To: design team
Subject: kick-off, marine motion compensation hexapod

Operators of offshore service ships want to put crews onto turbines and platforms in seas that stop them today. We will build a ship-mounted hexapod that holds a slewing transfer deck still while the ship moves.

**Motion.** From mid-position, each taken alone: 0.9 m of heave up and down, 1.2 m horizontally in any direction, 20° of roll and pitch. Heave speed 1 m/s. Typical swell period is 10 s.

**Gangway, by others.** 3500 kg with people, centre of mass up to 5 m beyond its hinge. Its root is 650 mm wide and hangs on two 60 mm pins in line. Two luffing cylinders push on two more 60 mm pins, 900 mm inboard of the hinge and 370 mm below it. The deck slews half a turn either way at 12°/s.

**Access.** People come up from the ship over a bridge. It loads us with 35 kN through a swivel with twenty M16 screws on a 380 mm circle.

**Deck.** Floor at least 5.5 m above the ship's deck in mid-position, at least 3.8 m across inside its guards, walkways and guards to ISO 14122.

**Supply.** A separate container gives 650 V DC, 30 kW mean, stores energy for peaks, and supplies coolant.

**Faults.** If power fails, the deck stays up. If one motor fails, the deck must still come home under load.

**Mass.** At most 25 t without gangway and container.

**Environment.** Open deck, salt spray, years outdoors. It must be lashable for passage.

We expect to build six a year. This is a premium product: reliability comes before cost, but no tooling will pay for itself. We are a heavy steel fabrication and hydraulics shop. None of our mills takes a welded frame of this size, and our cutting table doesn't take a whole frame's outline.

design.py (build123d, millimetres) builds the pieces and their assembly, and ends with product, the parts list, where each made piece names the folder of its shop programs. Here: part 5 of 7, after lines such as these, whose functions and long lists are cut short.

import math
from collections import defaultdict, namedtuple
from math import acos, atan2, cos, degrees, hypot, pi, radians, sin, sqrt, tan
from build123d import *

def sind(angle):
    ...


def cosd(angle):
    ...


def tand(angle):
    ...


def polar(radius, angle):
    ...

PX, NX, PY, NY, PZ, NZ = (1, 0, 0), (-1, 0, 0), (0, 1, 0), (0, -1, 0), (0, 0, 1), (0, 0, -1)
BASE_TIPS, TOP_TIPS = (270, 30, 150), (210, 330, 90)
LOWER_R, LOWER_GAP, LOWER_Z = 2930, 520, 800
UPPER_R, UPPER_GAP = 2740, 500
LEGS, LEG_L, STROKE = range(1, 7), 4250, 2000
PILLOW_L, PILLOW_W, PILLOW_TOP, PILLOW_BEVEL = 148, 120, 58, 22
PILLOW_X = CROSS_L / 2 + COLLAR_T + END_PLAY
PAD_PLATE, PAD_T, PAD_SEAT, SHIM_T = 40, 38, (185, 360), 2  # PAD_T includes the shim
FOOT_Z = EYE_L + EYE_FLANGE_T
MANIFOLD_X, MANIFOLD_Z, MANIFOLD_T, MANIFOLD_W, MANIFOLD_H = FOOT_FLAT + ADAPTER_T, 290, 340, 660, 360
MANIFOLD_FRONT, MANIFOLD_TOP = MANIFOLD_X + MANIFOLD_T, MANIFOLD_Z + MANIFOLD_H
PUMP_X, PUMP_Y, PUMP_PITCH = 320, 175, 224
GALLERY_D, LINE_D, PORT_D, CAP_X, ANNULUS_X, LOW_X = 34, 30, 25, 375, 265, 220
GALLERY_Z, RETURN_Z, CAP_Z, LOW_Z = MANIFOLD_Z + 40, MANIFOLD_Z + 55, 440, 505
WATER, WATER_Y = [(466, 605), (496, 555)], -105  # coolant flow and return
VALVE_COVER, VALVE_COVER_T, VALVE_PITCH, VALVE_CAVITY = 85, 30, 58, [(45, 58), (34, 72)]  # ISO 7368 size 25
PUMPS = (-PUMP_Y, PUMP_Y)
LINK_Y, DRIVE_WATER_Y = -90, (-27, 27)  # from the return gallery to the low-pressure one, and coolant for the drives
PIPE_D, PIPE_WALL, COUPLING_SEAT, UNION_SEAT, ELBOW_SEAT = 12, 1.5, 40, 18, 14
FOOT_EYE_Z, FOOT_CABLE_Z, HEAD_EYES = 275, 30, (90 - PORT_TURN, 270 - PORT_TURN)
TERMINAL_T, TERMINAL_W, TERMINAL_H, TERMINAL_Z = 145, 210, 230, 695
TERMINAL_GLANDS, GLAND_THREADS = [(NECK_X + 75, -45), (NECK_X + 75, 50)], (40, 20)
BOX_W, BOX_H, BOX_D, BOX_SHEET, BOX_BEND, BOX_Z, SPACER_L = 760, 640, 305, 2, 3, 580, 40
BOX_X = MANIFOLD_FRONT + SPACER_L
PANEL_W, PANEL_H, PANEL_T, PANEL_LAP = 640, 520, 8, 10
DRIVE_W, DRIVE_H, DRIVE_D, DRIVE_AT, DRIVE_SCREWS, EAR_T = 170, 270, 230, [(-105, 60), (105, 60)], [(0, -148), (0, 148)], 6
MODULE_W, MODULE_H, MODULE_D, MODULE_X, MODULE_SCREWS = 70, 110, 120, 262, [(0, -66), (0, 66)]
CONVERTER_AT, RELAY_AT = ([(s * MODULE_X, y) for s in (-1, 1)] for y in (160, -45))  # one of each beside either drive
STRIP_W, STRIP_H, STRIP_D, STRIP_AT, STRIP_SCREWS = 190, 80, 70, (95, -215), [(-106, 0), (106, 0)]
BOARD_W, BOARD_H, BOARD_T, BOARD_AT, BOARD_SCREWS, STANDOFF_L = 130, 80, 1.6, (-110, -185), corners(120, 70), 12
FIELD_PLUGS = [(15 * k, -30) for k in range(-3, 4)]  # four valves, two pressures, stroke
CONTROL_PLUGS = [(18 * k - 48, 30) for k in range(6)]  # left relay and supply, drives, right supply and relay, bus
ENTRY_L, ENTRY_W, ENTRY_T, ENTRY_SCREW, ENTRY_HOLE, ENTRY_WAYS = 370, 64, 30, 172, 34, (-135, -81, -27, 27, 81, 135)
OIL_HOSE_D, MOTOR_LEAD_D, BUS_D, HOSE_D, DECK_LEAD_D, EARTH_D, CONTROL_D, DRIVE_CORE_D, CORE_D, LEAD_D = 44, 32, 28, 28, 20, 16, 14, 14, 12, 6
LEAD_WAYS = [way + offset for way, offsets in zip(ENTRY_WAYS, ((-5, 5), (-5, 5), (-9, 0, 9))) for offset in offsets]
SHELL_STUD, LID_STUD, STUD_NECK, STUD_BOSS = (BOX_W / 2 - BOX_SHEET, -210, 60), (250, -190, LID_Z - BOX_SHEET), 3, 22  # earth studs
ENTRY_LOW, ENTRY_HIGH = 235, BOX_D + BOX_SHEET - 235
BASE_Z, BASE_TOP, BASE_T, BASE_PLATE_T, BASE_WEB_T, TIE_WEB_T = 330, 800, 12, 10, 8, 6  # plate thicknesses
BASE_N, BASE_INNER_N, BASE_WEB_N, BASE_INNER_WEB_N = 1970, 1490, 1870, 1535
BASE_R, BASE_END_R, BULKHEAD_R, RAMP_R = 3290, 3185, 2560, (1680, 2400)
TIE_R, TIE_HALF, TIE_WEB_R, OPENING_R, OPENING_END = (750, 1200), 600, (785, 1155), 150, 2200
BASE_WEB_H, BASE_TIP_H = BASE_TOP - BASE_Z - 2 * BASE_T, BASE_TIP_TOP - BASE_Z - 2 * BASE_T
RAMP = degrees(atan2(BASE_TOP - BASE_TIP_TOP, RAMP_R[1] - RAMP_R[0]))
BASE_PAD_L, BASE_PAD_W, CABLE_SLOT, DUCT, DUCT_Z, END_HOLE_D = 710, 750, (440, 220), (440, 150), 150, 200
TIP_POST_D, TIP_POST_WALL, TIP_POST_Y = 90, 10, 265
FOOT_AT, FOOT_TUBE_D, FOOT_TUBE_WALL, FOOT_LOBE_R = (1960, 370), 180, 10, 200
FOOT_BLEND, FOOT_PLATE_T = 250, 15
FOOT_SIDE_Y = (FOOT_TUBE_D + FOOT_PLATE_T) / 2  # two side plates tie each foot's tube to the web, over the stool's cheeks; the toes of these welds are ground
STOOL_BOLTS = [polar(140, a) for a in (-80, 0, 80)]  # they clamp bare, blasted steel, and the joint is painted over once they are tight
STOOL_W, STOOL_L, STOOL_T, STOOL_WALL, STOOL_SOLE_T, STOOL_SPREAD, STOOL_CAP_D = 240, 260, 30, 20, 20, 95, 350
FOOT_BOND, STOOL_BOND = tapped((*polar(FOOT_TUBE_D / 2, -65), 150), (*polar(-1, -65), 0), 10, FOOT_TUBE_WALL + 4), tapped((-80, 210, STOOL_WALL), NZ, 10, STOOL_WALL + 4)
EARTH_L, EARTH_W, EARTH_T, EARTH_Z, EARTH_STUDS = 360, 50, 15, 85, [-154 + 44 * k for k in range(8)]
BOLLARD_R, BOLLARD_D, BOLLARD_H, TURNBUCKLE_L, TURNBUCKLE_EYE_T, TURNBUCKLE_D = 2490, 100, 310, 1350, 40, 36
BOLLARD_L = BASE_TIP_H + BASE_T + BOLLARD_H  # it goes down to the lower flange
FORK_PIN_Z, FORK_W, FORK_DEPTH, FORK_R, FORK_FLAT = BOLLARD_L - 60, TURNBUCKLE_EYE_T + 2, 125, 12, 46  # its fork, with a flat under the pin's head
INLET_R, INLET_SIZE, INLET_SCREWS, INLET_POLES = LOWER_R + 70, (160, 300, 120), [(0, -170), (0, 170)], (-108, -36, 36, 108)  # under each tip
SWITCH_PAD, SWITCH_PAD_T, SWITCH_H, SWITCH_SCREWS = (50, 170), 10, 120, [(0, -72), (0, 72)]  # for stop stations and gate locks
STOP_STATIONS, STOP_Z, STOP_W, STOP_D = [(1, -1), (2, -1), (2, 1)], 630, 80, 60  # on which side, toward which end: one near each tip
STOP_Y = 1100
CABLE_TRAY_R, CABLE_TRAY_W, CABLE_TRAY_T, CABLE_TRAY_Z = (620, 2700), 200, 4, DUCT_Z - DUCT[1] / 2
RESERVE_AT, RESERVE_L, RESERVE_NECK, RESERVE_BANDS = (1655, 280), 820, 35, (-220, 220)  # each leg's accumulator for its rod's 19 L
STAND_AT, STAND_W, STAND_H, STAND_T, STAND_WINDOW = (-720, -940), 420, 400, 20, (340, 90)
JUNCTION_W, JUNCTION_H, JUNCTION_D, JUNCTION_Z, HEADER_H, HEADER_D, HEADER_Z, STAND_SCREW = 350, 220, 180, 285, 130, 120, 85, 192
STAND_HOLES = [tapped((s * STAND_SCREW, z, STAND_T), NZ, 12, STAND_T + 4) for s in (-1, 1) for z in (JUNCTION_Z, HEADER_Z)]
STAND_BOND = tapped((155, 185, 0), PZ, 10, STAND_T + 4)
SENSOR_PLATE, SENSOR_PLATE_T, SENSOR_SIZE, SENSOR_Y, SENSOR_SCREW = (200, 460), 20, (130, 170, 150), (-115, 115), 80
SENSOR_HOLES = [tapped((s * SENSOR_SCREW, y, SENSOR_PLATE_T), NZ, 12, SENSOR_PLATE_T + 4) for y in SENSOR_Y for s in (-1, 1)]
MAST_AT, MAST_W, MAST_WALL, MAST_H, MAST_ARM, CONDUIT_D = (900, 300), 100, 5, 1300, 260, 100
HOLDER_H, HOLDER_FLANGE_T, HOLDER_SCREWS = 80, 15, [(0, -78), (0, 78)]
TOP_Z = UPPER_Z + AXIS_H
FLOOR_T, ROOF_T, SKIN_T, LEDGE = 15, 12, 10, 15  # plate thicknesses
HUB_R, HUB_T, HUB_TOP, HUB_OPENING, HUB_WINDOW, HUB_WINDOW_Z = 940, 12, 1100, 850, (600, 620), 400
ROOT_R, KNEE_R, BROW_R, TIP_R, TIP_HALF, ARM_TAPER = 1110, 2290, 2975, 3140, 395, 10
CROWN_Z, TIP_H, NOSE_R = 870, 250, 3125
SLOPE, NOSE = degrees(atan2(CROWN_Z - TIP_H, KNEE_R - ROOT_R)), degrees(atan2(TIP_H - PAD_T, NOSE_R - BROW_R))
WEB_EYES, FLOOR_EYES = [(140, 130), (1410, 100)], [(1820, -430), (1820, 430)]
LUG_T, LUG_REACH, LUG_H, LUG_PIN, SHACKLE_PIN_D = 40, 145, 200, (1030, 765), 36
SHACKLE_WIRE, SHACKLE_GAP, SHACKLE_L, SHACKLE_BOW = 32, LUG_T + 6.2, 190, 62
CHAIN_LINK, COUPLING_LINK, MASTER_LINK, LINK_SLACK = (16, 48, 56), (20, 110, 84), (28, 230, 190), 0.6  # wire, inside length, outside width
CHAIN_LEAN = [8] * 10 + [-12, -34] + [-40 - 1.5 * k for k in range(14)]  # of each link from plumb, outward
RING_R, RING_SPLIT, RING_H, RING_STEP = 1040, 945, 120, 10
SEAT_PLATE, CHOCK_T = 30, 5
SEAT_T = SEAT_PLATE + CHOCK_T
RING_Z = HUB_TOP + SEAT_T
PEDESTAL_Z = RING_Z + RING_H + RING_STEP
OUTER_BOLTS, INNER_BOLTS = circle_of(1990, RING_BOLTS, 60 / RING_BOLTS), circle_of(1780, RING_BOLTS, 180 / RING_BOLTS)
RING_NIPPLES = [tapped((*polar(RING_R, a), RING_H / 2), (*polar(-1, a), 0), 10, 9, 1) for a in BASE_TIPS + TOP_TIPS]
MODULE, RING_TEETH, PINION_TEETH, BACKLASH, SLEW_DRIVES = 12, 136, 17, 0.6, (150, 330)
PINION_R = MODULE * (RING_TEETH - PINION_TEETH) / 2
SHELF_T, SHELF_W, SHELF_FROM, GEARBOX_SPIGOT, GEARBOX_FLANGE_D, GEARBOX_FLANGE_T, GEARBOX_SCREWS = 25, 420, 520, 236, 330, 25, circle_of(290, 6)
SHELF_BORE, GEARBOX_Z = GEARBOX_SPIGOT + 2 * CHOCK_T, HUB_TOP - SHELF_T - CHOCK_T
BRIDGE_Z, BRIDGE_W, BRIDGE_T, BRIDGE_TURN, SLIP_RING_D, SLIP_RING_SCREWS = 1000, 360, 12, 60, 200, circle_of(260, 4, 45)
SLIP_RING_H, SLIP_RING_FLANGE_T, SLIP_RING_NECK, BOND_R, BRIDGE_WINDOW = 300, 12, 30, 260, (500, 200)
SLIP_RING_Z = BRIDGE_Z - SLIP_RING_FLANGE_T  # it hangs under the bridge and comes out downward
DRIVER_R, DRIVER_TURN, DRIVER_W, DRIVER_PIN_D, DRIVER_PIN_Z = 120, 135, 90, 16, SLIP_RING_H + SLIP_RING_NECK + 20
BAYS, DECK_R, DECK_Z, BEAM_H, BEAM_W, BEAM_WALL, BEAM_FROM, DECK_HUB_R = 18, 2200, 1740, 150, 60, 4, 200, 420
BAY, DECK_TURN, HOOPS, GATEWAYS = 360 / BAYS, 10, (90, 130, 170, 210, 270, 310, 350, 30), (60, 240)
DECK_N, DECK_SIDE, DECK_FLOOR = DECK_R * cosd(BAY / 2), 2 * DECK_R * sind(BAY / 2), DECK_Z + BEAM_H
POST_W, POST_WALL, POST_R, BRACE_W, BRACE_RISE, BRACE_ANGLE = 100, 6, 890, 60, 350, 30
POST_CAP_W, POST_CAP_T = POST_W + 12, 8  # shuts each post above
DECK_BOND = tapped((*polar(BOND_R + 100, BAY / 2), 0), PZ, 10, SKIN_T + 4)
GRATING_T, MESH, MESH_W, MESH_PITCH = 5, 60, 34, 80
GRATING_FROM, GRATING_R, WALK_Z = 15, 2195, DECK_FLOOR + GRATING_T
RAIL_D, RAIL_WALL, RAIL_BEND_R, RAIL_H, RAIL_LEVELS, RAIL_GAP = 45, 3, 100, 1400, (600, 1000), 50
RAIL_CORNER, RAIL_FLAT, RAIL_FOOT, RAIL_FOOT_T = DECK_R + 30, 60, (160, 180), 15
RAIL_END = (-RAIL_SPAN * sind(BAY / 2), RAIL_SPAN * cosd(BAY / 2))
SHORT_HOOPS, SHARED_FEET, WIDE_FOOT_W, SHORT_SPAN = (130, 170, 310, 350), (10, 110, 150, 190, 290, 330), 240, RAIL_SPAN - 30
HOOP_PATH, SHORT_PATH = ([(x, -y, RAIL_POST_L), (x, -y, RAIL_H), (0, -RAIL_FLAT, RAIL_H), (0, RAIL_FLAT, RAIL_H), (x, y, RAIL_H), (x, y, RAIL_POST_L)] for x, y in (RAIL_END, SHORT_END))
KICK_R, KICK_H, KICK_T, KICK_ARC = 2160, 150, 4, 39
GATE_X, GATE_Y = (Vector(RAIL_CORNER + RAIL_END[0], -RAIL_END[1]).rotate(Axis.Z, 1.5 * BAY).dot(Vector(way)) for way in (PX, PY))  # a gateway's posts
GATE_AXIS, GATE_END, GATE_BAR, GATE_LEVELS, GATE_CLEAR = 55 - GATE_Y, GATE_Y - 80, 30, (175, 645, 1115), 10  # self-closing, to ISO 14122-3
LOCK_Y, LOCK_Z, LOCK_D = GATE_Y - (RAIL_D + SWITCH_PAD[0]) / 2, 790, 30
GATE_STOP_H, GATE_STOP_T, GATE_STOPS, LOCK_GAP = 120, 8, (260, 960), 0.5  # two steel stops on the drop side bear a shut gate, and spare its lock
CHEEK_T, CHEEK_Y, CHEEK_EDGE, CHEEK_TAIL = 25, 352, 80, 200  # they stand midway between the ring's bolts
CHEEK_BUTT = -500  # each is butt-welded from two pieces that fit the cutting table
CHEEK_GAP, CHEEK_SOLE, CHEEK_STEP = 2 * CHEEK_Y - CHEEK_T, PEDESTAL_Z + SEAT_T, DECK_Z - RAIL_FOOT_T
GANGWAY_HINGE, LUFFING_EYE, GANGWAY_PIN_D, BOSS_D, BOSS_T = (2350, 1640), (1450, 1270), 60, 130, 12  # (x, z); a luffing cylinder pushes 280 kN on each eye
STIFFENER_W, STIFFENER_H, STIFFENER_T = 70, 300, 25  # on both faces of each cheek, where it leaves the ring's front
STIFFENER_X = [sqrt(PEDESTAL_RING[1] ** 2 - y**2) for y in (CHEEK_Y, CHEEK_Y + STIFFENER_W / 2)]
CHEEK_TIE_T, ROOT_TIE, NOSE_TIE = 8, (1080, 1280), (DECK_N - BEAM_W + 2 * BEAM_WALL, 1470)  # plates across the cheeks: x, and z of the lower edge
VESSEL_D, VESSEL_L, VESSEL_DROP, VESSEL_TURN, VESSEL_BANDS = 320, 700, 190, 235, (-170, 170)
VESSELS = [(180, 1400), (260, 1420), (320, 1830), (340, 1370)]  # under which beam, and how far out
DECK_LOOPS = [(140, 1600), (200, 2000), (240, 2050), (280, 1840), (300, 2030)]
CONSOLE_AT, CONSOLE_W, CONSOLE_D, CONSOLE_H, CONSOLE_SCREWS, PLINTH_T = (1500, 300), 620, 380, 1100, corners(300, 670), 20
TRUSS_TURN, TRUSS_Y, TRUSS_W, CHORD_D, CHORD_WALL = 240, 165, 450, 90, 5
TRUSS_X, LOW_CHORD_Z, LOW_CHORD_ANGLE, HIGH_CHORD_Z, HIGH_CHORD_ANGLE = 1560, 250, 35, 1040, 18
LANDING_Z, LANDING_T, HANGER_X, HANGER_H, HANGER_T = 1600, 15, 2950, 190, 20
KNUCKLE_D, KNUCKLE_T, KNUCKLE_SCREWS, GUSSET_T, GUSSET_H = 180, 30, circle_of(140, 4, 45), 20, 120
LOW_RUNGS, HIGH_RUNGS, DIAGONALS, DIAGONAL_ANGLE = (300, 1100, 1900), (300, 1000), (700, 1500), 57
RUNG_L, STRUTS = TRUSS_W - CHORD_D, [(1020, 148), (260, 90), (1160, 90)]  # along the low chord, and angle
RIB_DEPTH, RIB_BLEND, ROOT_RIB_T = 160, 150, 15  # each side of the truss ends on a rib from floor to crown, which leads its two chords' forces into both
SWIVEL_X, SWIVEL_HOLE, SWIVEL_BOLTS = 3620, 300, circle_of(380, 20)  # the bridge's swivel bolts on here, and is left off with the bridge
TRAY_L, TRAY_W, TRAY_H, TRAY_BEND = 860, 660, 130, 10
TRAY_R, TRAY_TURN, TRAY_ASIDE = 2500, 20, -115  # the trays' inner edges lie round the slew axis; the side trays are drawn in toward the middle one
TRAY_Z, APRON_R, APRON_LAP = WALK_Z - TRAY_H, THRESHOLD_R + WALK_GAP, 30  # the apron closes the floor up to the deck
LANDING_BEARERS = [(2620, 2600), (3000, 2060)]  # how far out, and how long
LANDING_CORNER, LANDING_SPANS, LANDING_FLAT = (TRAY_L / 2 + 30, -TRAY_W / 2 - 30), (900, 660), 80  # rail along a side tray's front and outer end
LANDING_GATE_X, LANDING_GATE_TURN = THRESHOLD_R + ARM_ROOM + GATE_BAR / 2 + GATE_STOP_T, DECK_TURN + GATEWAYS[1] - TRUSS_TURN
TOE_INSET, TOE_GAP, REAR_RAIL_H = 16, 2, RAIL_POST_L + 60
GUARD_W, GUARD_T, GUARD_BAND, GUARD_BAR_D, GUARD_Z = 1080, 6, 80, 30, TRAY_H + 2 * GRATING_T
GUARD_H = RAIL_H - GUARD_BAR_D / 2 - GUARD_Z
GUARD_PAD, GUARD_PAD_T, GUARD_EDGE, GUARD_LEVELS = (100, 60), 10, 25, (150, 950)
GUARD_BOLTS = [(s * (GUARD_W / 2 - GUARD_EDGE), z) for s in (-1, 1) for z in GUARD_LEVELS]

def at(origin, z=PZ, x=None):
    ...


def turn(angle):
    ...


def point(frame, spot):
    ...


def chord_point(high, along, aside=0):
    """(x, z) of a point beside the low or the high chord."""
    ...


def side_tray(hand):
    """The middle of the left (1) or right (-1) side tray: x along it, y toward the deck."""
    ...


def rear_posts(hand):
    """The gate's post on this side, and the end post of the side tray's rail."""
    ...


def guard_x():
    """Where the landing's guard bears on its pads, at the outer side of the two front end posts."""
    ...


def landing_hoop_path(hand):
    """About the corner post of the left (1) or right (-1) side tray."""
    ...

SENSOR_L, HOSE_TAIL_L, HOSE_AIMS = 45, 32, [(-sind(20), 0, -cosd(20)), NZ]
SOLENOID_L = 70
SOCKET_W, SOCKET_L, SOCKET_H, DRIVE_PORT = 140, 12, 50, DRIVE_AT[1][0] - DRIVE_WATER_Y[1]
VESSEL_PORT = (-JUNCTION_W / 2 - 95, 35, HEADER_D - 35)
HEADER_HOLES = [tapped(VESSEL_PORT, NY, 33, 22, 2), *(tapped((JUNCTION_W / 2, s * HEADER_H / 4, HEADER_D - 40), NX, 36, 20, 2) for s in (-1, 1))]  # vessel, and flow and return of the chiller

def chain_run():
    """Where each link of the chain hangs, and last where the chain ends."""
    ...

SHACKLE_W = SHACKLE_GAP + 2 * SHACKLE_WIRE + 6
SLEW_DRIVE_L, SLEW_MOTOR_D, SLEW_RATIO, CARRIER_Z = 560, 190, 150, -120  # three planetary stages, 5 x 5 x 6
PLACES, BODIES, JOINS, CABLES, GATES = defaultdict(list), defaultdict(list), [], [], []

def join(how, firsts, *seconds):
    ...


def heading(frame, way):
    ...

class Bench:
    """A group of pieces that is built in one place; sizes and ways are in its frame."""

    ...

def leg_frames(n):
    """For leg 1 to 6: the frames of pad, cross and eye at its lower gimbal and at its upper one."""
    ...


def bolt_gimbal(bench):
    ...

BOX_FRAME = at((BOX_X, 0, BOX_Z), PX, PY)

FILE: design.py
def build_base(site):
    """Fillet and butt welds throughout."""
    frame = site.aside("base frame", Pos(0, 0, BASE_Z + BASE_T))
    tips, sides = [frame.moved(turn(a)) for a in BASE_TIPS], [frame.moved(turn(a)) for a in TOP_TIPS]
    beside = lambda items, k: [items[k], items[(k + 1) % 3]]

    def flanges(side_piece, fork_piece, tip_piece, z, slope, tip_z):
        wide = [side.put(side_piece, (0, 0, z)) for side in sides]
        ties = [tip.put("Base tie flange", (TIE_R[0], 0, z), weld=beside(wide, k)) for k, tip in enumerate(tips)]
        forks = [tip.put(fork_piece, Pos(RAMP_R[0], 0, z) * Rot(0, slope, 0), weld=beside(wide, k)) for k, tip in enumerate(tips)]
        return wide, ties, forks, [tip.put(tip_piece, (0, 0, tip_z), weld=forks[k]) for k, tip in enumerate(tips)]

    lower = flanges("Base lower flange", "Base fork flange", "Lower tip flange", -BASE_T, 0, -BASE_T)
    thick = [side.put("Foot web", at((BASE_WEB_N - FOOT_PLATE_T, 0, 0), PX, PY), travel=500) for side in sides]
    inner_ahead = [side.put("Base inner web", at((BASE_INNER_WEB_N - BASE_WEB_T, 0, 0), PX, PY), travel=500) for side in sides]
    outer_ahead = [side.put("Short outer web", at((BASE_WEB_N - BASE_WEB_T, 0, 0), PX, PY), travel=500, weld=thick[k]) for k, side in enumerate(sides)]
    webs = []
    for piece, n, ahead, butts in (("Base inner web", BASE_INNER_WEB_N, inner_ahead, inner_ahead), ("Base outer web", BASE_WEB_N, outer_ahead, thick)):
        behind = [side.put(piece, at((n, 0, 0), NX, NY), travel=500, weld=butts[k]) for k, side in enumerate(sides)]
        webs.append([(ahead[k], behind[(k + 1) % 3]) for k in range(3)])
    inner, outer = webs
    uprights = []
    for k, tip in enumerate(tips):
        ties = [tip.put(piece, at((r, 0, 0), PX, PY), travel=500, weld=inner[k]) for piece, r in zip(("Long tie web", "Short tie web"), TIE_WEB_R)]
        bulkhead = tip.put("Base bulkhead", at((BULKHEAD_R, 0, 0), PX, PY), travel=500, weld=[*inner[k], *outer[k]])
        tip.put("Cable tray", (sum(CABLE_TRAY_R) / 2, 0, CABLE_TRAY_Z), PX, CABLE_TRAY_R[1], weld=[*ties, bulkhead])
        tip.put("Accumulator bearer", [(0, s * RESERVE_AT[1], -BASE_T - BASE_PLATE_T) for s in (-1, 1)], NZ, 50, weld=[lower[1][k], lower[2][k]])
        end = tip.put("Base end plate", at((BASE_END_R, 0, 0), PX, PY), travel=500, weld=outer[k])
        posts = tip.put("Tip post", [(BASE_END_R + BASE_PLATE_T + TIP_POST_D / 2, s * TIP_POST_Y, 0) for s in (-1, 1)], travel=500)
        abreast = lambda n, t: [at((n, FOOT_AT[1] + s * FOOT_SIDE_Y + t / 2, 0), NY) for s in (-1, 1)]
        ribs = sides[k].put("Foot rib", abreast(BASE_INNER_WEB_N, BASE_PLATE_T), travel=500, weld=[inner[k][0], thick[k]])
        tube = sides[k].put("Foot tube", (*FOOT_AT, 0), travel=500, weld=thick[k])
        plates = sides[k].put("Foot side", abreast(BASE_WEB_N, FOOT_PLATE_T), travel=500, weld=[tube, thick[k]])
        uprights.append((ties, [bulkhead, end, *posts], [thick[k], *ribs, tube, *plates]))
    upper = flanges("Base upper flange", "Base ramp flange", "Upper tip flange", BASE_WEB_H, RAMP, BASE_TIP_H)
    for wide, tie_flanges, forks, tip_flanges in (lower, upper):
        for k, (ties, ends, foot) in enumerate(uprights):
            join("weld", ties, tie_flanges[k], *beside(wide, k))
            join("weld", ends, tip_flanges[k])
            join("weld", foot, wide[k])
            for pair in (inner[k], outer[k]):
                for web, flange in zip(pair, beside(wide, k)):
                    join("weld", web, flange, forks[k], tip_flanges[k])
    wide, ties, ramps, tip_flanges = upper
    level, tip_level = BASE_WEB_H + BASE_T, BASE_TIP_H + BASE_T
    for tip, ramp, flange, sole in zip(tips, ramps, tip_flanges, lower[3]):
        tip.put("Base pad", (LOWER_R, 0, tip_level), weld=flange)
        tip.put("Lashing post", (BOLLARD_R, 0, 0), travel=BOLLARD_L, weld=[flange, sole])
        tip.put("Turnbuckle rest", at((0, BASE_T / 2, 0), NY), weld=ramp)
    for k, s in STOP_STATIONS:
        Bench(frame.name, "base", stop_frame(k, s), frame.steps).put("Switch pad", (0, 0, -SWITCH_PAD_T), weld=outer[k][0] if s > 0 else outer[k - 1][1])
    frame.put("Equipment stand", at((*STAND_AT, level), NY), weld=[wide[0], ties[0]])
    tips[2].put("Sensor plate", (sum(TIE_R) / 2, 0, level), weld=ties[2])
    mast = tips[1].put("Mast", (*MAST_AT, level), weld=ties[1])
    tips[1].put("Mast arm", Pos(*MAST_AT, level + MAST_H) * turn(180), weld=mast)

    for k, a in enumerate(TOP_TIPS):
        stool = site.aside(f"stool {k + 1}", turn(a) * Pos(*FOOT_AT, 0))
        sole = stool.put("Stool sole")
        cheeks = stool.put("Stool cheek", [at((0, s * STOOL_SPREAD - STOOL_WALL / 2, STOOL_SOLE_T), PY, NX) for s in (-1, 1)], weld=sole)
        webs = stool.put("Stool web", [at((s * STOOL_W / 2, 0, STOOL_SOLE_T), (-s, 0, 0), (0, -s, 0)) for s in (-1, 1)], weld=[sole, *cheeks])
        stool.put("Stool cap", (0, 0, BASE_Z - STOOL_T), weld=[*webs, *cheeks])
        site.mount(stool)
    site.mount(frame)
    for side, tip in zip(TOP_TIPS, BASE_TIPS):
        foot = site.moved(turn(side) * Pos(*FOOT_AT, 0))
        foot.screw("Bolt M24x40", [(x, y, BASE_Z + BASE_T) for x, y in STOOL_BOLTS], travel=60)
        for spot, way in BOND_STUDS:
            foot.put("Bolt M10x12", at(spot, way, PZ), way, 30)
        face = site.moved(turn(tip) * at((BASE_END_R + BASE_PLATE_T, 0, BASE_Z + BASE_T + EARTH_Z), PX, PY))
        face.put("Earth bar")
        face.screw("Bolt M10x25", [(x, 0, EARTH_T) for x in EARTH_STUDS[:2] + EARTH_STUDS[-2:]])
        face.screw("Bolt M10x12", [(x, 0, EARTH_T) for x in EARTH_STUDS[2:-2]])
        for s in (-1, 1):
            bearer = site.moved(turn(tip) * Pos(RESERVE_AT[0], s * RESERVE_AT[1], BASE_Z))
            reserve = bearer.aside(f"accumulator {len(PLACES['Base accumulator']) + 1}", Pos(0, 0, VESSEL_DROP))
            vessel = reserve.put("Base accumulator")
            for x in RESERVE_BANDS:
                reserve.put("Band clamp", at((x, 0, 0), NZ), (x, 0, 0), clamp=vessel)
            reserve.put("Oil hose elbow", at((RESERVE_L / 2 + RESERVE_NECK, 0, 0), PX, PZ), PX, 30)
            bearer.mount(reserve)
            bearer.screw("Bolt M12x25", [(x, 0, -BASE_PLATE_T) for x in RESERVE_BANDS], NZ, 30)
        fork = site.moved(fork_frame(tip))
        fork.moved(body=f"turnbuckle {BASE_TIPS.index(tip) + 1}").put("Turnbuckle", turn(180))
        fork.screw("Shackle pin", [(0, FORK_FLAT, 0)], PY)
        inlet = site.moved(turn(tip) * at((INLET_R, 0, BASE_Z), NZ))
        inlet.put("Power inlet", travel=50)
        inlet.screw("Bolt M12x25", [(x, y, 13) for x, y in INLET_SCREWS], travel=30)
    for k, s in STOP_STATIONS:
        station = site.moved(stop_frame(k, s))
        station.bring([station.place("Stop station"), station.place("Station button", (0, 0, STOP_D))])
        station.screw("Screw M6x12", [(x, y, EAR_T) for x, y in SWITCH_SCREWS])
    stand = site.moved(STAND_FRAME)
    stand.put("Coolant header", (0, HEADER_Z, 0))
    stand.bring([stand.place("Junction box", (0, JUNCTION_Z, 0)), stand.place("Isolator handle", (0, JUNCTION_Z + 30, JUNCTION_D))])
    stand.screw("Bolt M12x25", [(*hole.at[:2], 10) for hole in STAND_HOLES], travel=30)
    stand.moved(Pos(0, HEADER_Z, 0)).screw("Expansion vessel", [VESSEL_PORT], PY)
    stand.moved(Pos(0, HEADER_Z, 0)).screw("Chiller coupling", [hole.at for hole in HEADER_HOLES[1:]], PX, 30)
    stand.screw("Bolt M10x12", [(*STAND_BOND.at[:2], -STAND_T)], NZ, 30)
    arm = site.moved(turn(BASE_TIPS[1]) * Pos(*MAST_EYE, MAST_TOP))
    arm.put("Conduit holder")
    arm.screw("Bolt M10x25", [(x, y, HOLDER_FLANGE_T) for x, y in HOLDER_SCREWS])
    plate = site.moved(SENSOR_FRAME)
    plate.put("Motion sensor", [(0, y, 0) for y in SENSOR_Y])
    plate.screw("Bolt M12x25", [(*hole.at[:2], 10) for hole in SENSOR_HOLES])


def fork_frame(tip):
    return turn(tip) * Pos(BOLLARD_R, 0, BASE_Z + BASE_T + FORK_PIN_Z)


def stop_frame(side, end):
    return turn(TOP_TIPS[side]) * at((BASE_WEB_N + SWITCH_PAD_T, end * STOP_Y, STOP_Z), PX, PY)


BOND_STUDS = [(Vector(FOOT_BOND.at) + (0, 0, BASE_Z + BASE_T), -Vector(FOOT_BOND.along)), (Vector(-STOOL_BOND.at[0], STOOL_SPREAD + STOOL_WALL / 2, STOOL_SOLE_T + STOOL_BOND.at[1]), PY)]
MAST_EYE, MAST_TOP = (MAST_AT[0] - MAST_ARM, MAST_AT[1]), BASE_TOP + MAST_H + BASE_PLATE_T
STAND_FRAME = at((STAND_AT[0], STAND_AT[1] - STAND_T, BASE_TOP), NY)
SENSOR_FRAME = turn(BASE_TIPS[2]) * Pos(sum(TIE_R) / 2, 0, BASE_TOP + SENSOR_PLATE_T)


def chord_frame(high, side):
    angle = HIGH_CHORD_ANGLE if high else LOW_CHORD_ANGLE
    x, z = chord_point(high, 0)
    return at((x, (side - 0.5) * TRUSS_W, z), (cosd(angle), 0, sind(angle)), (-sind(angle), 0, cosd(angle)))


TRUSS_FRAME = turn(TRUSS_TURN) * Pos(0, TRUSS_Y, 0)
GUSSETS = {"Web gusset": (False, 0), "Hub gusset": (False, 1), "Short crown gusset": (True, 0), "Long crown gusset": (True, 1)}


def build_top_frame(site):
    """Fillet and butt welds throughout."""
    top = site.aside("top frame", Pos(0, 0, TOP_Z), "top frame")
    arms, sides = [top.moved(turn(a)) for a in TOP_TIPS], [top.moved(turn(a)) for a in BASE_TIPS]
    beside = lambda items, k: [items[k], items[(k + 1) % 3]]
    floors = [arm.put("Arm floor") for arm in arms]
    fillers = [side.put("Hub floor", weld=beside(floors, k)) for k, side in enumerate(sides)]
    truss, shells, crowns, all_webs = top.moved(TRUSS_FRAME), [], [], []
    for k, arm in enumerate(arms):
        shells.append(arm.put("Hub shell", (0, 0, FLOOR_T), PX, weld=[floors[k], fillers[k], fillers[k - 1], *shells]))
    for k, arm in enumerate(arms):
        pad = arm.put("Top pad", at((UPPER_R, 0, PAD_T), NZ), PX, weld=floors[k])
        webs, cheeks = [], []
        for s in (-1, 1):
            webs.append(arm.put("Arm web", web_frame(s), PZ, 1200, weld=[floors[k], shells[k]]))
            cheeks.append(arm.put("Tip web", at((0, s * TIP_HALF + SKIN_T * (s < 0), 0), NY), weld=[pad, webs[-1]]))
        ribs = arm.put("Tip rib", [at((r, 0, (PAD_T + TIP_H) / 2), PX, PY) for r in (UPPER_R - PILLOW_X - PILLOW_L / 2, BROW_R - 2 * SKIN_T, KNEE_R + SKIN_T)], weld=[pad, *cheeks])
        if k == 0:
            root_rib = truss.put("Root rib", at((0, (ROOT_RIB_T - TRUSS_W) / 2, 0), NY), PZ, 1200, weld=[floors[k], shells[k], webs[1]])
        crowns.append(arm.put("Arm crown", (0, 0, CROWN_Z), weld=[shells[k], *webs]))
        roof = arm.put("Arm roof", Pos(ROOT_R, 0, CROWN_Z) * Rot(0, SLOPE, 0), weld=[crowns[k], *webs])
        brow = arm.put("Tip roof", (BROW_R, 0, TIP_H), weld=[roof, *cheeks, *ribs[1:]])
        arm.put("Nose plate", Pos(BROW_R, 0, TIP_H) * Rot(0, NOSE, 0), weld=[brow, pad, *cheeks])
        all_webs.append(webs)
    side_crowns, seats = [], []
    for k, side in enumerate(sides):
        side_crowns.append(side.put("Side crown", (0, 0, CROWN_Z), weld=[*beside(crowns, k), *beside(shells, k)]))
        side.put("Chain lug", at((0, LUG_T / 2, 0), NY), PX, weld=[side_crowns[k], *beside(shells, k)])
    top.put("Hub bridge", turn(BRIDGE_TURN) * Pos(0, 0, BRIDGE_Z), weld=[shells[0], shells[2]])
    shelves = [top.put("Drive shelf", turn(a) * Pos(0, 0, HUB_TOP - SHELF_T), weld=walls) for a, walls in zip(SLEW_DRIVES, ([shells[0], shells[2]], shells[1]))]
    for k in range(3):
        seats.append(top.put("Ring seat", turn(120 * k) * Pos(0, 0, HUB_TOP), weld=[shells[k - 1], shells[k - 2], *seats]))
    join("weld", root_rib, crowns[0])
    roots = [all_webs[0][1], floors[0]], [shells[0], fillers[0], side_crowns[0]], crowns[0], side_crowns[0]
    for (piece, (high, side)), walls in zip(GUSSETS.items(), roots):
        end = truss.moved(chord_frame(high, side) * Pos(0, 0, -2 * KNUCKLE_T))
        holder = truss.put(piece, at((0, (side - 0.5) * TRUSS_W + GUSSET_T / 2, 0), NY), PX, 400, weld=walls)
        if high:
            truss.by_way((0, 0, SKIN_T), (400, 0, 0))
        if high or side:
            holder = end.put("Chord stub", at((0, 0, 0), NZ), weld=holder)
        end.put("Gusset flange", weld=holder)

    for arm, floor, webs in zip(arms, floors, all_webs):
        arm.put("Tie loop", [at((x, y, 0), NZ) for x, y in FLOOR_EYES], NZ, 40, weld=floor)
        for s, web in zip((-1, 1), webs):
            arm.moved(web_frame(s)).put("Tie loop", [at((x, y, SKIN_T * (s > 0)), (0, 0, s), PY) for x, y in WEB_EYES], (0, 0, s), 40, weld=web)
    bridge, pin = top.moved(turn(BRIDGE_TURN) * Pos(0, 0, SLIP_RING_Z)), DECK_TURN + DRIVER_TURN - BRIDGE_TURN
    bridge.bring([bridge.place("Slip ring case"), bridge.moved(body="deck").place("Slip ring rotor", turn(pin))])
    bridge.by_way((0, 0, -SLIP_RING_H), (*polar(-54, pin), 0), (0, 0, -SLIP_RING_Z))  # its pin is hooked through first
    bridge.screw("Bolt M12x25", [(x, y, 0) for x, y in SLIP_RING_SCREWS], NZ)
    bridge.screw("Bolt M10x12", [(BOND_R, 0, SLIP_RING_FLANGE_T + BRIDGE_T)])
    top.pour("Seat chock", (0, 0, RING_Z - CHOCK_T), seats)
    top.bring([top.place("Slewing ring outer", (0, 0, RING_Z)), top.moved(body="deck").place("Slewing ring inner", Pos(0, 0, RING_Z) * turn(DECK_TURN))])
    for a in range(TRUSS_TURN, TRUSS_TURN + 360, 120):
        third = [(x, y) for x, y in OUTER_BOLTS if Vector(x, y).get_angle(Vector(polar(1, a))) < 60]
        over, under = ([(x, y, z) for x, y in third] for z in (RING_Z + RING_H, HUB_TOP))
        heads, below = top.screw("Bolt M24x190", over, travel=210), []
        for piece in ("Ring nut", "Nut cap"):
            below.append(top.screw(piece, under, NZ))
            top.by_way((0, 0, -50), (*polar(250, a), 0), (0, 0, 400))
        for cap, held in zip(top.screw("Head cap", over, travel=20) + below[1], heads + below[0]):
            join("press", cap, held)
    for hole in RING_NIPPLES:
        top.put("Grease nipple", Pos(0, 0, RING_Z) * at(hole.at, -Vector(hole.along), PZ), -Vector(hole.along), 20)
    for k, a in enumerate(SLEW_DRIVES):
        drive = top.moved(turn(a) * Pos(PINION_R, 0, GEARBOX_Z))
        in_mesh = turn((DECK_TURN - a) * RING_TEETH / PINION_TEETH)
        motor = [drive.place("Slew stator"), drive.moved(body=f"slew rotor {k + 1}").place("Slew rotor")]
        drive.bring([drive.place("Slew drive"), *motor, drive.moved(body=f"pinion {k + 1}").place("Slew pinion", in_mesh)])
        drive.by_way((0, 0, -220), (-400, 0, 0), (0, 0, -HUB_TOP))
        drive.pour("Drive chock", Location(), shelves[k : k + 1])
        drive.screw("Screw M16x50", [(x, y, -GEARBOX_FLANGE_T) for x, y in GEARBOX_SCREWS], NZ, SLEW_DRIVE_L + 60, 1)
    site.mount(top)
    for n in LEGS:  # under the slung frame, each leg in turn is stroked up onto its two dowels
        bolt_gimbal(site.moved(leg_frames(n)[1][0], "top frame"))


def web_frame(s):
    """An arm's web on side s: x runs inward from the knee, y up."""
    inward = Vector(-cosd(ARM_TAPER), s * sind(ARM_TAPER))
    return at((KNEE_R, s * TIP_HALF, 0), inward.cross(Vector(PZ)), inward) * Pos(0, 0, -SKIN_T * (s > 0))


def hang_chains(site):
    """The sea-fastening chains, their master links strapped together under the hub."""
    ends = []
    for k, a in enumerate(BASE_TIPS):
        lug = site.moved(turn(a) * Pos(LUG_PIN[0], 0, TOP_Z + LUG_PIN[1]), "top frame")
        lean = Rot(0, -CHAIN_LEAN[0], 0)
        first = lean * Pos(0, 0, SHACKLE_WIRE / 2 - SHACKLE_L)
        start = Pos((first * Pos(0, 0, LINK_SLACK - COUPLING_LINK[1])).position)
        second = start * chain_run()[-1]
        master = second * Pos(0, 0, LINK_SLACK - COUPLING_LINK[1])
        sling = [lug.place(*part) for part in (("Shackle", lean), ("Coupling link", first), ("Chain", start), ("Coupling link", second * turn(90)), ("Master link", master))]
        lug.bring(sling)
        lug.by_way((0, 0, -90), (80, 0, 0))
        lug.screw("Shackle pin", [(0, SHACKLE_W / 2, 0)], PY, 170)
        for upper, lower in zip(sling, sling[1:]):
            join("linked", lower, upper)
        ends.append(lug.frame * master * Pos(0, 0, 12 - MASTER_LINK[1]))
    return ends


def close_rail(corner, hoop, path, feet, rails):
    """The two end posts and the hoop, round a stanchion with its four knee rails."""
    ends = zip((path[0], path[-1]), feet, (rails[1:3], rails[3:]))
    posts = [corner.put("Rail post", (x, y, 0), travel=RAIL_H, weld=[foot, *knees]) for (x, y, _), foot, knees in ends]
    return posts, corner.put(hoop, travel=50, weld=[rails[0], *posts])


def hang_gate(way, hinge_post, lock_post):
    """From the floor in the middle of a gateway; the gate opens toward +x, away from the drop."""
    GATES.append(way)
    way.bring([way.place("Gate hinge", (0, GATE_AXIS, 0)), way.moved(body=f"gate {len(GATES)}").place("Gate", (0, GATE_AXIS, 0))], PZ, RAIL_H)
    join("weld", way.steps[-1]["put"][0], hinge_post)
    way.put("Gate stop", [at((-GATE_BAR / 2, 0, z), NX, PY) for z in GATE_STOPS], NX, 40, weld=lock_post)
    lock = way.moved(at((-SWITCH_PAD_T / 2, LOCK_Y, LOCK_Z), NX, NY))
    lock.put("Switch pad", (0, 0, -SWITCH_PAD_T), travel=40, weld=lock_post)
    lock.put("Gate lock", travel=40)
    lock.screw("Screw M6x12", [(x, y, EAR_T) for x, y in SWITCH_SCREWS], travel=40)


def build_landing(landing, plate, tail_ribs):
    """About the slew axis; z from the trays' lower edges."""
    bearers = []
    for piece, (x, length), seat in zip(("Inner bearer", "Outer bearer"), LANDING_BEARERS, (tail_ribs, plate)):
        bearers.append(landing.put(piece, at((x, -length / 2, -BEAM_H / 2), PY), weld=seat))
    spots = [Pos(TRAY_R + TRAY_L / 2, 0), side_tray(1), side_tray(-1)]
    middle, *trays = landing.put("Landing tray", [Pos(0, 0, TRAY_H) * spot for spot in spots], weld=bearers)
    apron = landing.put("Apron", (0, 0, TRAY_H), weld=[middle, *trays])
    upright = lambda start, along: at(start, Vector(along).cross(Vector(PZ)), along) * Pos(0, 0, -KICK_T / 2)
    gate_posts = []
    for hand, name, tray, behind in zip((1, -1), ("Left", "Right"), trays, (trays[0], middle)):
        gate, end = rear_posts(hand)
        rear = landing.moved(at(gate, PZ, end - gate))
        inward = turn(180 + TRAY_TURN * (hand > 0))
        foot = landing.put("Rail foot", Pos(gate) * inward * Pos(-10, 0, -RAIL_FOOT_T), heading(inward, PX), weld=behind)
        gate_posts.append(rear.put(f"{name} rear rail", weld=[foot, apron]))
        knees = rear.put(f"{name} knee rail", [at((RAIL_D / 2, 0, z), PX, PZ) for z in RAIL_LEVELS], PX, 30, weld=gate_posts[-1])
        rear.put(f"{name} toe plate", upright((RAIL_D / 2 + TOE_GAP, 0, TRAY_H + GRATING_T), PX), PY, 30, weld=apron)

        side, x, y = landing.moved(side_tray(hand)), TRAY_L / 2 - TOE_INSET, TOE_INSET - TRAY_W / 2
        side.put("Front toe plate", upright((hand * x, y + KICK_T / 2, TRAY_H), (-hand, 0, 0)), weld=tray)
        side.put("End toe plate", upright((hand * (x - KICK_T / 2), y + KICK_T, TRAY_H), PY), weld=tray)
        corner, path = side.moved(Pos(hand * LANDING_CORNER[0], LANDING_CORNER[1])), landing_hoop_path(hand)
        spots = [turn(45 * hand - 90), Pos(*path[0][:2]) * turn(-90), Pos(*path[-1][:2]) * turn(90 * hand - 90)]
        feet = [corner.put("Rail foot", Pos(0, 0, -RAIL_FOOT_T) * spot, heading(spot, PX), 600, weld=tray) for spot in spots]
        rails = [corner.put("Stanchion", turn(45 * hand), weld=feet[0])]
        for piece, way, drop in (("Front knee rail", Vector(-hand, 0), 0), ("End knee rail", Vector(PY), RAIL_D)):  # staggered, so that each is welded all round
            rails += corner.put(piece, [at(way * (RAIL_D / 2) + Vector(0, 0, z - drop), way, PZ) for z in RAIL_LEVELS], way, 30, weld=rails[0])
        posts, hoop = close_rail(corner, f"{name} landing hoop", path, feet[1:], rails)
        join("weld", knees, posts[1])
        join("weld", gate_posts[-1], hoop)
        landing.put("Guard pad", [at((guard_x(), hand * GUARD_W / 2, GUARD_Z + z), PX, (0, hand, 0)) for z in GUARD_LEVELS], PX, 40, weld=posts[0])
    hang_gate(landing.moved(turn(LANDING_GATE_TURN) * Pos(LANDING_GATE_X, 0, TRAY_H + GRATING_T)), *gate_posts[::-1])
    front = landing.moved(at((guard_x() - GUARD_T, 0, GUARD_Z), PX, PY))
    guard = front.aside("guard")
    sheet = guard.put("Landing guard")
    guard.put("Guard bar", at((-GUARD_W / 2, GUARD_H + GUARD_BAR_D / 2, GUARD_T / 2), PX), PY, 30, weld=sheet)
    front.mount(guard, NZ, 300)
    front.screw("Bolt M10x25", [(x, z, 0) for x, z in GUARD_BOLTS], NZ)


def build_truss(site):
    truss = site.aside("truss", Pos(0, 0, TOP_Z) * TRUSS_FRAME, "top frame")
    chords, panels = {}, [truss.aside("left side"), truss.aside("right side")]
    for side, panel in enumerate(panels):
        low, high = (panel.moved(chord_frame(high, side)) for high in (False, True))
        chords[False, side], struts = low.put("Low chord"), []
        for piece, (along, angle) in zip(("Raking strut", "Long strut", "Short strut"), STRUTS):
            struts.append(low.put(piece, Pos(CHORD_D / 2, 0, along) * Rot(0, angle - LOW_CHORD_ANGLE, 0), PX, 30, weld=chords[False, side]))
        chords[True, side] = high.put("High chord", way=PX, weld=struts)
        for end, chord in ((low, chords[False, side]), (high, chords[True, side])):
            end.put("Chord flange", (0, 0, -KNUCKLE_T), NZ, weld=chord)
    truss.mount(panels[0])
    for high, rungs in ((False, LOW_RUNGS), (True, HIGH_RUNGS)):
        ladder, pair = truss.moved(chord_frame(high, 1)), [chords[high, 0], chords[high, 1]]
        ladder.put("Rung", [at((0, CHORD_D / 2, z), PY, PZ) for z in rungs], NY, 100, weld=pair)
        for z, s in zip(() if high else DIAGONALS, (-1, 1)):
            slant = (0, cosd(DIAGONAL_ANGLE), s * sind(DIAGONAL_ANGLE))
            ladder.put("Diagonal", at((0, CHORD_D / 2, z - s * RUNG_L / 2 * tand(DIAGONAL_ANGLE)), slant, (0, -s * slant[2], s * slant[1])), NY, 100, weld=pair)
    truss.mount(panels[1], PY)
    hanger = truss.put("Hanger plate", at((HANGER_X, 0, LANDING_Z), PX, PZ), PX, 100, weld=[chords[True, 0], chords[True, 1]])
    ribs, planes = [], [at((0, (side - 0.5) * TRUSS_W + SKIN_T / 2, 0), NY) for side in (0, 1)]
    for side, plane in enumerate(planes):
        ribs += [truss.put(piece, plane, weld=[hanger, chords[high, side]]) for piece, high in (("Tail rib", True), ("Web rib", False))]
    plate = truss.put("Swivel plate", (0, 0, LANDING_Z), weld=[hanger, chords[False, 0], chords[False, 1], *ribs])
    for side, plane in enumerate(planes):
        truss.put("Nose rib", plane, NZ, weld=[plate, chords[False, side]])
    truss.put("Swivel mesh", (SWIVEL_X, 0, LANDING_Z + GRATING_T), weld=plate)
    truss.put("Swivel seat", (SWIVEL_X, 0, LANDING_Z + LANDING_T), weld=plate)
    build_landing(truss.moved(Pos(0, -TRUSS_Y, TRAY_Z)), plate, ribs[::2])
    on_frame = site.moved(truss.frame, "top frame")
    on_frame.mount(truss, PX)
    for high, side in GUSSETS.values():
        on_frame.moved(chord_frame(high, side)).screw("Bolt M12x55", [(x, y, 0) for x, y in KNUCKLE_SCREWS], travel=500, at_once=1)


def build_gangway_mount(mouth, rings):
    """x along the first gateway."""
    cheeks = []
    for s in (-1, 1):
        side = mouth.moved(at((0, s * CHEEK_Y + CHEEK_T / 2, 0), NY))
        cheeks.append(side.put("Gangway cheek", way=PY, travel=700, weld=rings[0]))
        for out, x in zip((-s, s), STIFFENER_X):
            spot = (x - STIFFENER_T * (out > 0), s * CHEEK_Y + out * CHEEK_T / 2, CHEEK_SOLE)
            mouth.put("Cheek stiffener", at(spot, (out, 0, 0), (0, out, 0)), travel=500, weld=[cheeks[-1], rings[0]])
        side.put("Cheek tail", way=PY, travel=700, weld=[cheeks[-1], rings[s]])
        for z, way in ((CHEEK_T, PZ), (-BOSS_T, NZ)):
            side.put("Cheek boss", [(*eye, z) for eye in (GANGWAY_HINGE, LUFFING_EYE)], way, 30, weld=cheeks[-1])
    ties = [mouth.put(piece, at((x, 0, 0), PX, PY), travel=500, weld=cheeks) for piece, (x, _) in (("Root tie", ROOT_TIE), ("Nose tie", NOSE_TIE))]
    return cheeks, ties, [mouth.put("Cheek flange", (0, s * CHEEK_Y, CHEEK_STEP), weld=[cheek, ties[0]]) for s, cheek in zip((-1, 1), cheeks)]

def build_deck(site):
    deck = site.aside("deck", Pos(0, 0, TOP_Z) * turn(DECK_TURN), "deck")
    bays = [deck.moved(turn(BAY * k)) for k in range(BAYS)]
    rings, beams, rims, gratings = [], [], [], []
    for k in range(3):
        rings.append(deck.put("Pedestal ring", turn(120 * (k + 1)) * at((0, 0, PEDESTAL_Z + SEAT_T), NZ), weld=rings))
    front, posts, caps = int(GATEWAYS[0] // BAY), {}, {}
    cheeks, (root_tie, nose_tie), flanges = build_gangway_mount(bays[front], rings)
    for k in (k for k in range(0, BAYS, 2) if abs(k - front) > 1):  # the cheeks stand for the two front posts
        posts[k] = bays[k].put("Deck post", (POST_R, 0, CHEEK_SOLE), weld=rings[3 * k // BAYS])
        caps[k] = bays[k].put("Post cap", (POST_R, 0, DECK_Z - POST_CAP_T), weld=posts[k])
    hub = deck.put("Deck hub", (0, 0, DECK_Z - SKIN_T), weld=cheeks)
    deck.put("Slip ring driver", turn(DRIVER_TURN) * at((DRIVER_R, 0, SLIP_RING_Z + DRIVER_PIN_Z), PX, NZ), NZ, weld=hub)
    for k, bay in enumerate(bays):
        x, y = polar(1, (k - front) * BAY)
        crosses = k != front and x * CHEEK_Y > CHEEK_BUTT * abs(y)
        seats = [hub, *[caps.get(k)] * (k in caps), *[(flanges if abs(k - front) == 1 else cheeks)[y > 0]] * crosses, *[root_tie] * (k == front)]
        beams.append(bay.put("Deck beam", at((BEAM_FROM, 0, DECK_Z + BEAM_H / 2), PX, PY), weld=seats))
    rake = at((POST_R + POST_W / 2, 0, DECK_Z - BRACE_RISE), (cosd(BRACE_ANGLE), 0, sind(BRACE_ANGLE)), (-sind(BRACE_ANGLE), 0, cosd(BRACE_ANGLE)))
    for k, post in posts.items():
        bays[k].put("Deck brace", rake, PY, 100, weld=[post, beams[k]])
    for k, bay in enumerate(bays):
        place = at((DECK_N - BEAM_W / 2, (BEAM_W * tand(BAY / 2) - DECK_SIDE) / 2, DECK_Z + BEAM_H / 2), PY)
        rims.append(bay.put("Rim beam", place, PX, 100, weld=[beams[k], *rims[-1:], *rims[: k == BAYS - 1]]))
    for k, (a, r) in enumerate(VESSELS):
        under = deck.moved(turn(a) * Pos(r, 0, DECK_Z - SKIN_T) * turn(VESSEL_TURN - a))
        under.put("Vessel rail", way=NZ, travel=100, weld=beams[int(a // BAY)])
        slung = under.aside(f"accumulator {k + 1}", Pos(0, 0, -VESSEL_DROP))
        vessel = slung.put("Deck accumulator")
        for x in VESSEL_BANDS:
            slung.put("Band clamp", (x, 0, 0), (x, 0, 0), clamp=vessel)
        under.mount(slung, NZ)
        under.screw("Bolt M12x25", [(x, 0, SKIN_T) for x in VESSEL_BANDS], travel=200)
    for a, r in DECK_LOOPS:
        deck.put("Tie loop", turn(a) * at((r, 0, DECK_Z), NZ), NZ, 40, weld=beams[int(a // BAY)])
    for k, bay in enumerate(bays):
        gratings.append(bay.put("Grating", Pos(0, 0, DECK_FLOOR) * turn(BAY / 2), weld=[beams[k], beams[(k + 1) % BAYS]]))
    feet = [bay.put("Wide rail foot" if (k + 0.5) * BAY in SHARED_FEET else "Rail foot", turn(BAY / 2) * Pos(RAIL_CORNER, 0, DECK_Z - RAIL_FOOT_T), PX, 400, weld=[rims[k], rims[(k + 1) % BAYS]]) for k, bay in enumerate(bays)]
    join("weld", nose_tie, rims[front])
    for cheek, foot in zip(cheeks, feet[front - 1 :]):
        join("weld", foot, cheek, nose_tie)
    end_posts = {}
    for a in HOOPS:
        k, corner = int(a // BAY), deck.moved(turn(a) * Pos(RAIL_CORNER, 0, DECK_Z))
        deck.put("Kick plate", Pos(0, 0, DECK_FLOOR + GRATING_T) * turn(a - KICK_ARC / 2), weld=gratings[k])
        hoop, knee_rail, path = ("Short rail hoop", "Short knee rail", SHORT_PATH) if a in SHORT_HOOPS else ("Rail hoop", "Knee rail", HOOP_PATH)
        rails = [corner.put("Stanchion", turn(90), weld=feet[k])]
        for way in (Vector(RAIL_END[0], s * RAIL_END[1]).normalized() for s in (-1, 1)):
            rails += corner.put(knee_rail, [at(way * (RAIL_D / 2) + Vector(0, 0, z), way, PZ) for z in RAIL_LEVELS], way, 30, weld=rails[0])
        end_posts[a], _ = close_rail(corner, hoop, path, (feet[k - 1], feet[(k + 1) % BAYS]), rails)
    for a in GATEWAYS:
        k = int(a // BAY)
        deck.put("Threshold", turn(a) * Pos(0, 0, WALK_Z), weld=gratings[k - 1 : k + 1])
        hang_gate(deck.moved(turn(a) * Pos(GATE_X, 0, WALK_Z + GRATING_T) * turn(180)), end_posts[a + 1.5 * BAY][0], end_posts[a - 1.5 * BAY][1])
    desk = deck.moved(turn(CONSOLE_AT[1]) * Pos(CONSOLE_AT[0], 0, DECK_FLOOR + GRATING_T))
    k = int(CONSOLE_AT[1] // BAY)
    desk.put("Console plinth", weld=gratings[k - 1 : k + 1])
    desk.bring([desk.place("Console", (0, 0, PLINTH_T)), desk.place("Stop button", (CONSOLE_D / 4, 0, PLINTH_T + CONSOLE_H))])
    desk.screw("Bolt M12x25", [(x, y, PLINTH_T + 10) for x, y in CONSOLE_SCREWS])
    deck.screw("Bolt M10x12", [(*DECK_BOND.at[:2], DECK_Z - SKIN_T)], NZ)
    deck.pour("Pedestal chock", (0, 0, PEDESTAL_Z), rings)
    site.mount(deck)
    pedestal = site.moved(bays[front].frame * Pos(0, 0, CHEEK_SOLE), "deck")
    for spot in (Vector(bolt).rotate(Axis.Z, -GATEWAYS[0]) for bolt in INNER_BOLTS):  # handed up through the hub, each on its own side of the cheeks
        hatch = Vector(0, math.copysign(CHEEK_Y + (70 if abs(spot.Y) > CHEEK_Y else -70), spot.Y))
        inside = spot.normalized() * (POST_R - (25 if abs(abs(spot.Y) - CHEEK_Y) < 50 else 120))
        pedestal.screw("Ring bolt", [spot])
        pedestal.by_way((0, 0, 85), inside - spot, hatch - inside, (0, 0, -DECK_Z))


# ================================================================ cables and hoses
LOOP_R, DRIVE_CORE_R, CORE_R, LEAD_R = 100, 42, 36, 20
SHEATH, EARTH_SHEATH = "black rubber", "#9ccb2e plastic"


def via(bench, spot, way):
    return [[bench.body, point(bench.frame, spot), heading(bench.frame, way)]]


def run(bench, radius, *spots):
    """Straight from spot to spot, with a bend at each corner."""
    spots = [Vector(spot) for spot in spots]
    ways = [(b - a).normalized() for a, b in zip(spots, spots[1:])]
    stations = [(spots[0], ways[0])]
    for corner, a, b in zip(spots[1:], ways, ways[1:]):
        setback = radius * tand(a.get_angle(b) / 2)
        stations += [(corner - a * setback, a), (corner + b * setback, b)]
    stations.append((spots[-1], ways[-1]))
    return [via(bench, *station)[0] for k, station in enumerate(stations) if k == 0 or (station[0] - stations[k - 1][0]).length > 2]


def cable(d, through, finish=SHEATH):
    CABLES.append({"d": d, "finish": finish, "through": through})


def in_box(x, y, z):
    return point(BOX_FRAME, (x, y, z))


PANEL_Z = BOX_SHEET + PANEL_T
PLUG_Z, STRIP_TOP, MODULE_TOP = PANEL_Z + STANDOFF_L + BOARD_T, PANEL_Z + STRIP_D, PANEL_Z + MODULE_D
DRIVE_LOW, DRIVE_HIGH = (DRIVE_AT[0][1] + s * (DRIVE_H / 2 + SOCKET_L) for s in (-1, 1))


def wire_box(box):
    """The wiring inside a leg box."""
    left_stop, left_supply, drives, right_supply, right_stop, bus = ((BOARD_AT[0] + x, BOARD_AT[1] + y) for x, y in CONTROL_PLUGS)
    (strip_x, strip_y), (left, _), (right, _), (_, converter_y), (_, relay_y) = STRIP_AT, *DRIVE_AT, CONVERTER_AT[1], RELAY_AT[1]
    edge, low, high = strip_y + STRIP_H / 2, MODULE_TOP + 25, MODULE_TOP + 45
    lane, socket = (edge + DRIVE_LOW) / 2, SOCKET_W / 4 + 5
    for z, finish in ((ENTRY_HIGH - 14, "blue plastic"), (ENTRY_HIGH + 4, "red plastic")):
        cable(DRIVE_CORE_D, run(box, 0, (right + socket, edge, z), (right + socket, DRIVE_LOW, z)), finish)
        cable(DRIVE_CORE_D, run(box, DRIVE_CORE_R, (socket, edge, z), (socket, lane, z), (left + socket, lane, z), (left + socket, DRIVE_LOW, z)), finish)
    wires = [[(*drives, PLUG_Z), (*drives, ENTRY_HIGH), (drives[0], DRIVE_LOW, ENTRY_HIGH)], [(*bus, PLUG_Z), (*bus, ENTRY_HIGH), (strip_x - STRIP_W / 2, edge - 8, ENTRY_HIGH)]]
    for s, supply, stop in ((-1, left_supply, left_stop), (1, right_supply, right_stop)):
        for y, plug, level, aside in ((converter_y, supply, high, 10), (relay_y, stop, low, -10)):
            start, outer, inner = strip_x + s * 60, s * (MODULE_X + 12), s * (MODULE_X - 12)
            wires.append([(start, strip_y + aside, STRIP_TOP), (start, strip_y + aside, level), (outer, strip_y + aside, level), (outer, y, level), (outer, y, MODULE_TOP)])
            wires.append([(inner, y, MODULE_TOP), (inner, y, level), (inner, plug[1], level), (*plug, level), (*plug, PLUG_Z)])
            wires.append([(s * (MODULE_X - MODULE_W / 2), y, ENTRY_HIGH), (s * (right + DRIVE_W / 2), y, ENTRY_HIGH)])
        wires.append([(s * MODULE_X, converter_y - MODULE_H / 2, ENTRY_HIGH), (s * MODULE_X, relay_y + MODULE_H / 2, ENTRY_HIGH)])
    wires.append([(left + DRIVE_W / 2, converter_y, ENTRY_HIGH), (right - DRIVE_W / 2, converter_y, ENTRY_HIGH)])
    stroke, below = Vector(BOARD_AT) + Vector(FIELD_PLUGS[-1]), ENTRY_HIGH - 20  # the probe's three channels
    wires.append([(strip_x - STRIP_W / 2, stroke.Y, below), (stroke.X, stroke.Y, below), (stroke.X, stroke.Y, PLUG_Z)])
    wires.append([(right - socket, edge, below), (right - socket, DRIVE_LOW, below)])
    wires.append([(12, edge, below), (12, lane - 15, below), (left - socket - 20, lane - 15, below), (left - socket - 20, DRIVE_LOW, below)])
    for spots in wires:
        cable(LEAD_D, run(box, LEAD_R, *spots), "grey plastic")
    side, (x, y, z) = strip_x + STRIP_W / 2, LID_STUD
    cable(CORE_D, run(box, 0, (side, *SHELL_STUD[1:]), Vector(SHELL_STUD) - (16, 0, 0)), EARTH_SHEATH)
    slack = [(side, y, 50), (x + 50, y, 50), (x + 50, y, 200), (x + 50, 100, 230), (x, 100, 230), (x, y, 260), (x, y, z - 16)]
    cable(LEAD_D, run(box, LEAD_R, *slack), EARTH_SHEATH)
    jumper = [(DRIVE_HIGH, ENTRY_HIGH), (DRIVE_HIGH + 50, ENTRY_HIGH), (DRIVE_HIGH + 50, ENTRY_HIGH + 90)]
    cable(CORE_D, run(box, CORE_R, *((left - DRIVE_PORT, *spot) for spot in jumper), *((right + DRIVE_PORT, *spot) for spot in jumper[::-1])))  # coolant


def wire_leg(leg):
    """Motors, valves, sensors and the drives' coolant to the leg box."""
    gland_z, entry_top = MANIFOLD_TOP + TERMINAL_Z, BOX_H / 2 + ENTRY_T
    for pump, ways in zip(PUMPS, (ENTRY_WAYS[:2], ENTRY_WAYS[-2:])):
        for (x, y), way, d in zip(TERMINAL_GLANDS, ways, (MOTOR_LEAD_D, CORE_D)):
            down = run(leg, 0, (PUMP_X + x, pump + y, gland_z + TERMINAL_H / 2), (PUMP_X + x, pump + y, gland_z - 85))
            cable(d, down + run(leg, 0, in_box(way, entry_top + 10, ENTRY_HIGH), in_box(way, DRIVE_HIGH, ENTRY_HIGH)))
    for (x, _), y in zip(WATER, DRIVE_WATER_Y):
        over = in_box(y, entry_top + 50, ENTRY_HIGH)
        cable(CORE_D, run(leg, CORE_R, (x, y, MANIFOLD_TOP + UNION_SEAT), (x, y, over[2]), over, in_box(y, DRIVE_HIGH, ENTRY_HIGH)))

    solenoid, sensor, probe = MANIFOLD_Z - VALVE_COVER_T - SOLENOID_L, -MANIFOLD_W / 2 - SENSOR_L, FOOT_Z + FOOT_CABLE_Z
    leads = [[(x, y, solenoid), (x, y, solenoid - 40 + 12 * (x == CAP_X)), (MANIFOLD_FRONT, y, solenoid - 40 + 12 * (x == CAP_X))] for y in PUMPS for x in (ANNULUS_X, CAP_X)]
    leads += [[(x, sensor, GALLERY_Z), (x, sensor - 30, GALLERY_Z), (x, sensor - 30, z)] for x, z in ((CAP_X, solenoid - 8), (ANNULUS_X, solenoid - 16))]
    leads.append([(0, 0, probe + LEAD_R), (0, 0, probe), (0, -175, probe), (75, -135, probe - 45), (MANIFOLD_FRONT, -135, probe - 45)])
    ends = [(BOARD_AT[0] + x, BOARD_AT[1] + y, PLUG_Z) for x, y in FIELD_PLUGS[:-1]] + [(STRIP_AT[0] - 85, STRIP_AT[1] - 20, STRIP_TOP)]
    for spots, way, (x, y, z) in zip(leads, LEAD_WAYS, ends):
        level = min(spots[-1][2], solenoid)
        inside = [in_box(way, 40 - BOX_H / 2, ENTRY_LOW), in_box(x, y, z + 55), in_box(x, y, z)]
        cable(LEAD_D, run(leg, LEAD_R, *spots, (BOX_X + ENTRY_LOW, way, level), *inside))


DUCT_LEVEL, DUCT_FLOOR = BASE_Z + BASE_T + DUCT_Z, BASE_Z + BASE_T + CABLE_TRAY_Z + CABLE_TRAY_T + 0.5
DUCT_LANES, DUCT_MOUTH, STAND_PITCH, STAND_ROW = (25, 65), 500, 50, 22


def from_stand(x, z, reach, level, face=0):
    """Out of the junction box or the header, and down into the base."""
    corner = point(STAND_FRAME, (x, z, reach))
    return [point(STAND_FRAME, (x, z, face)), corner, (*corner[:2], level)]
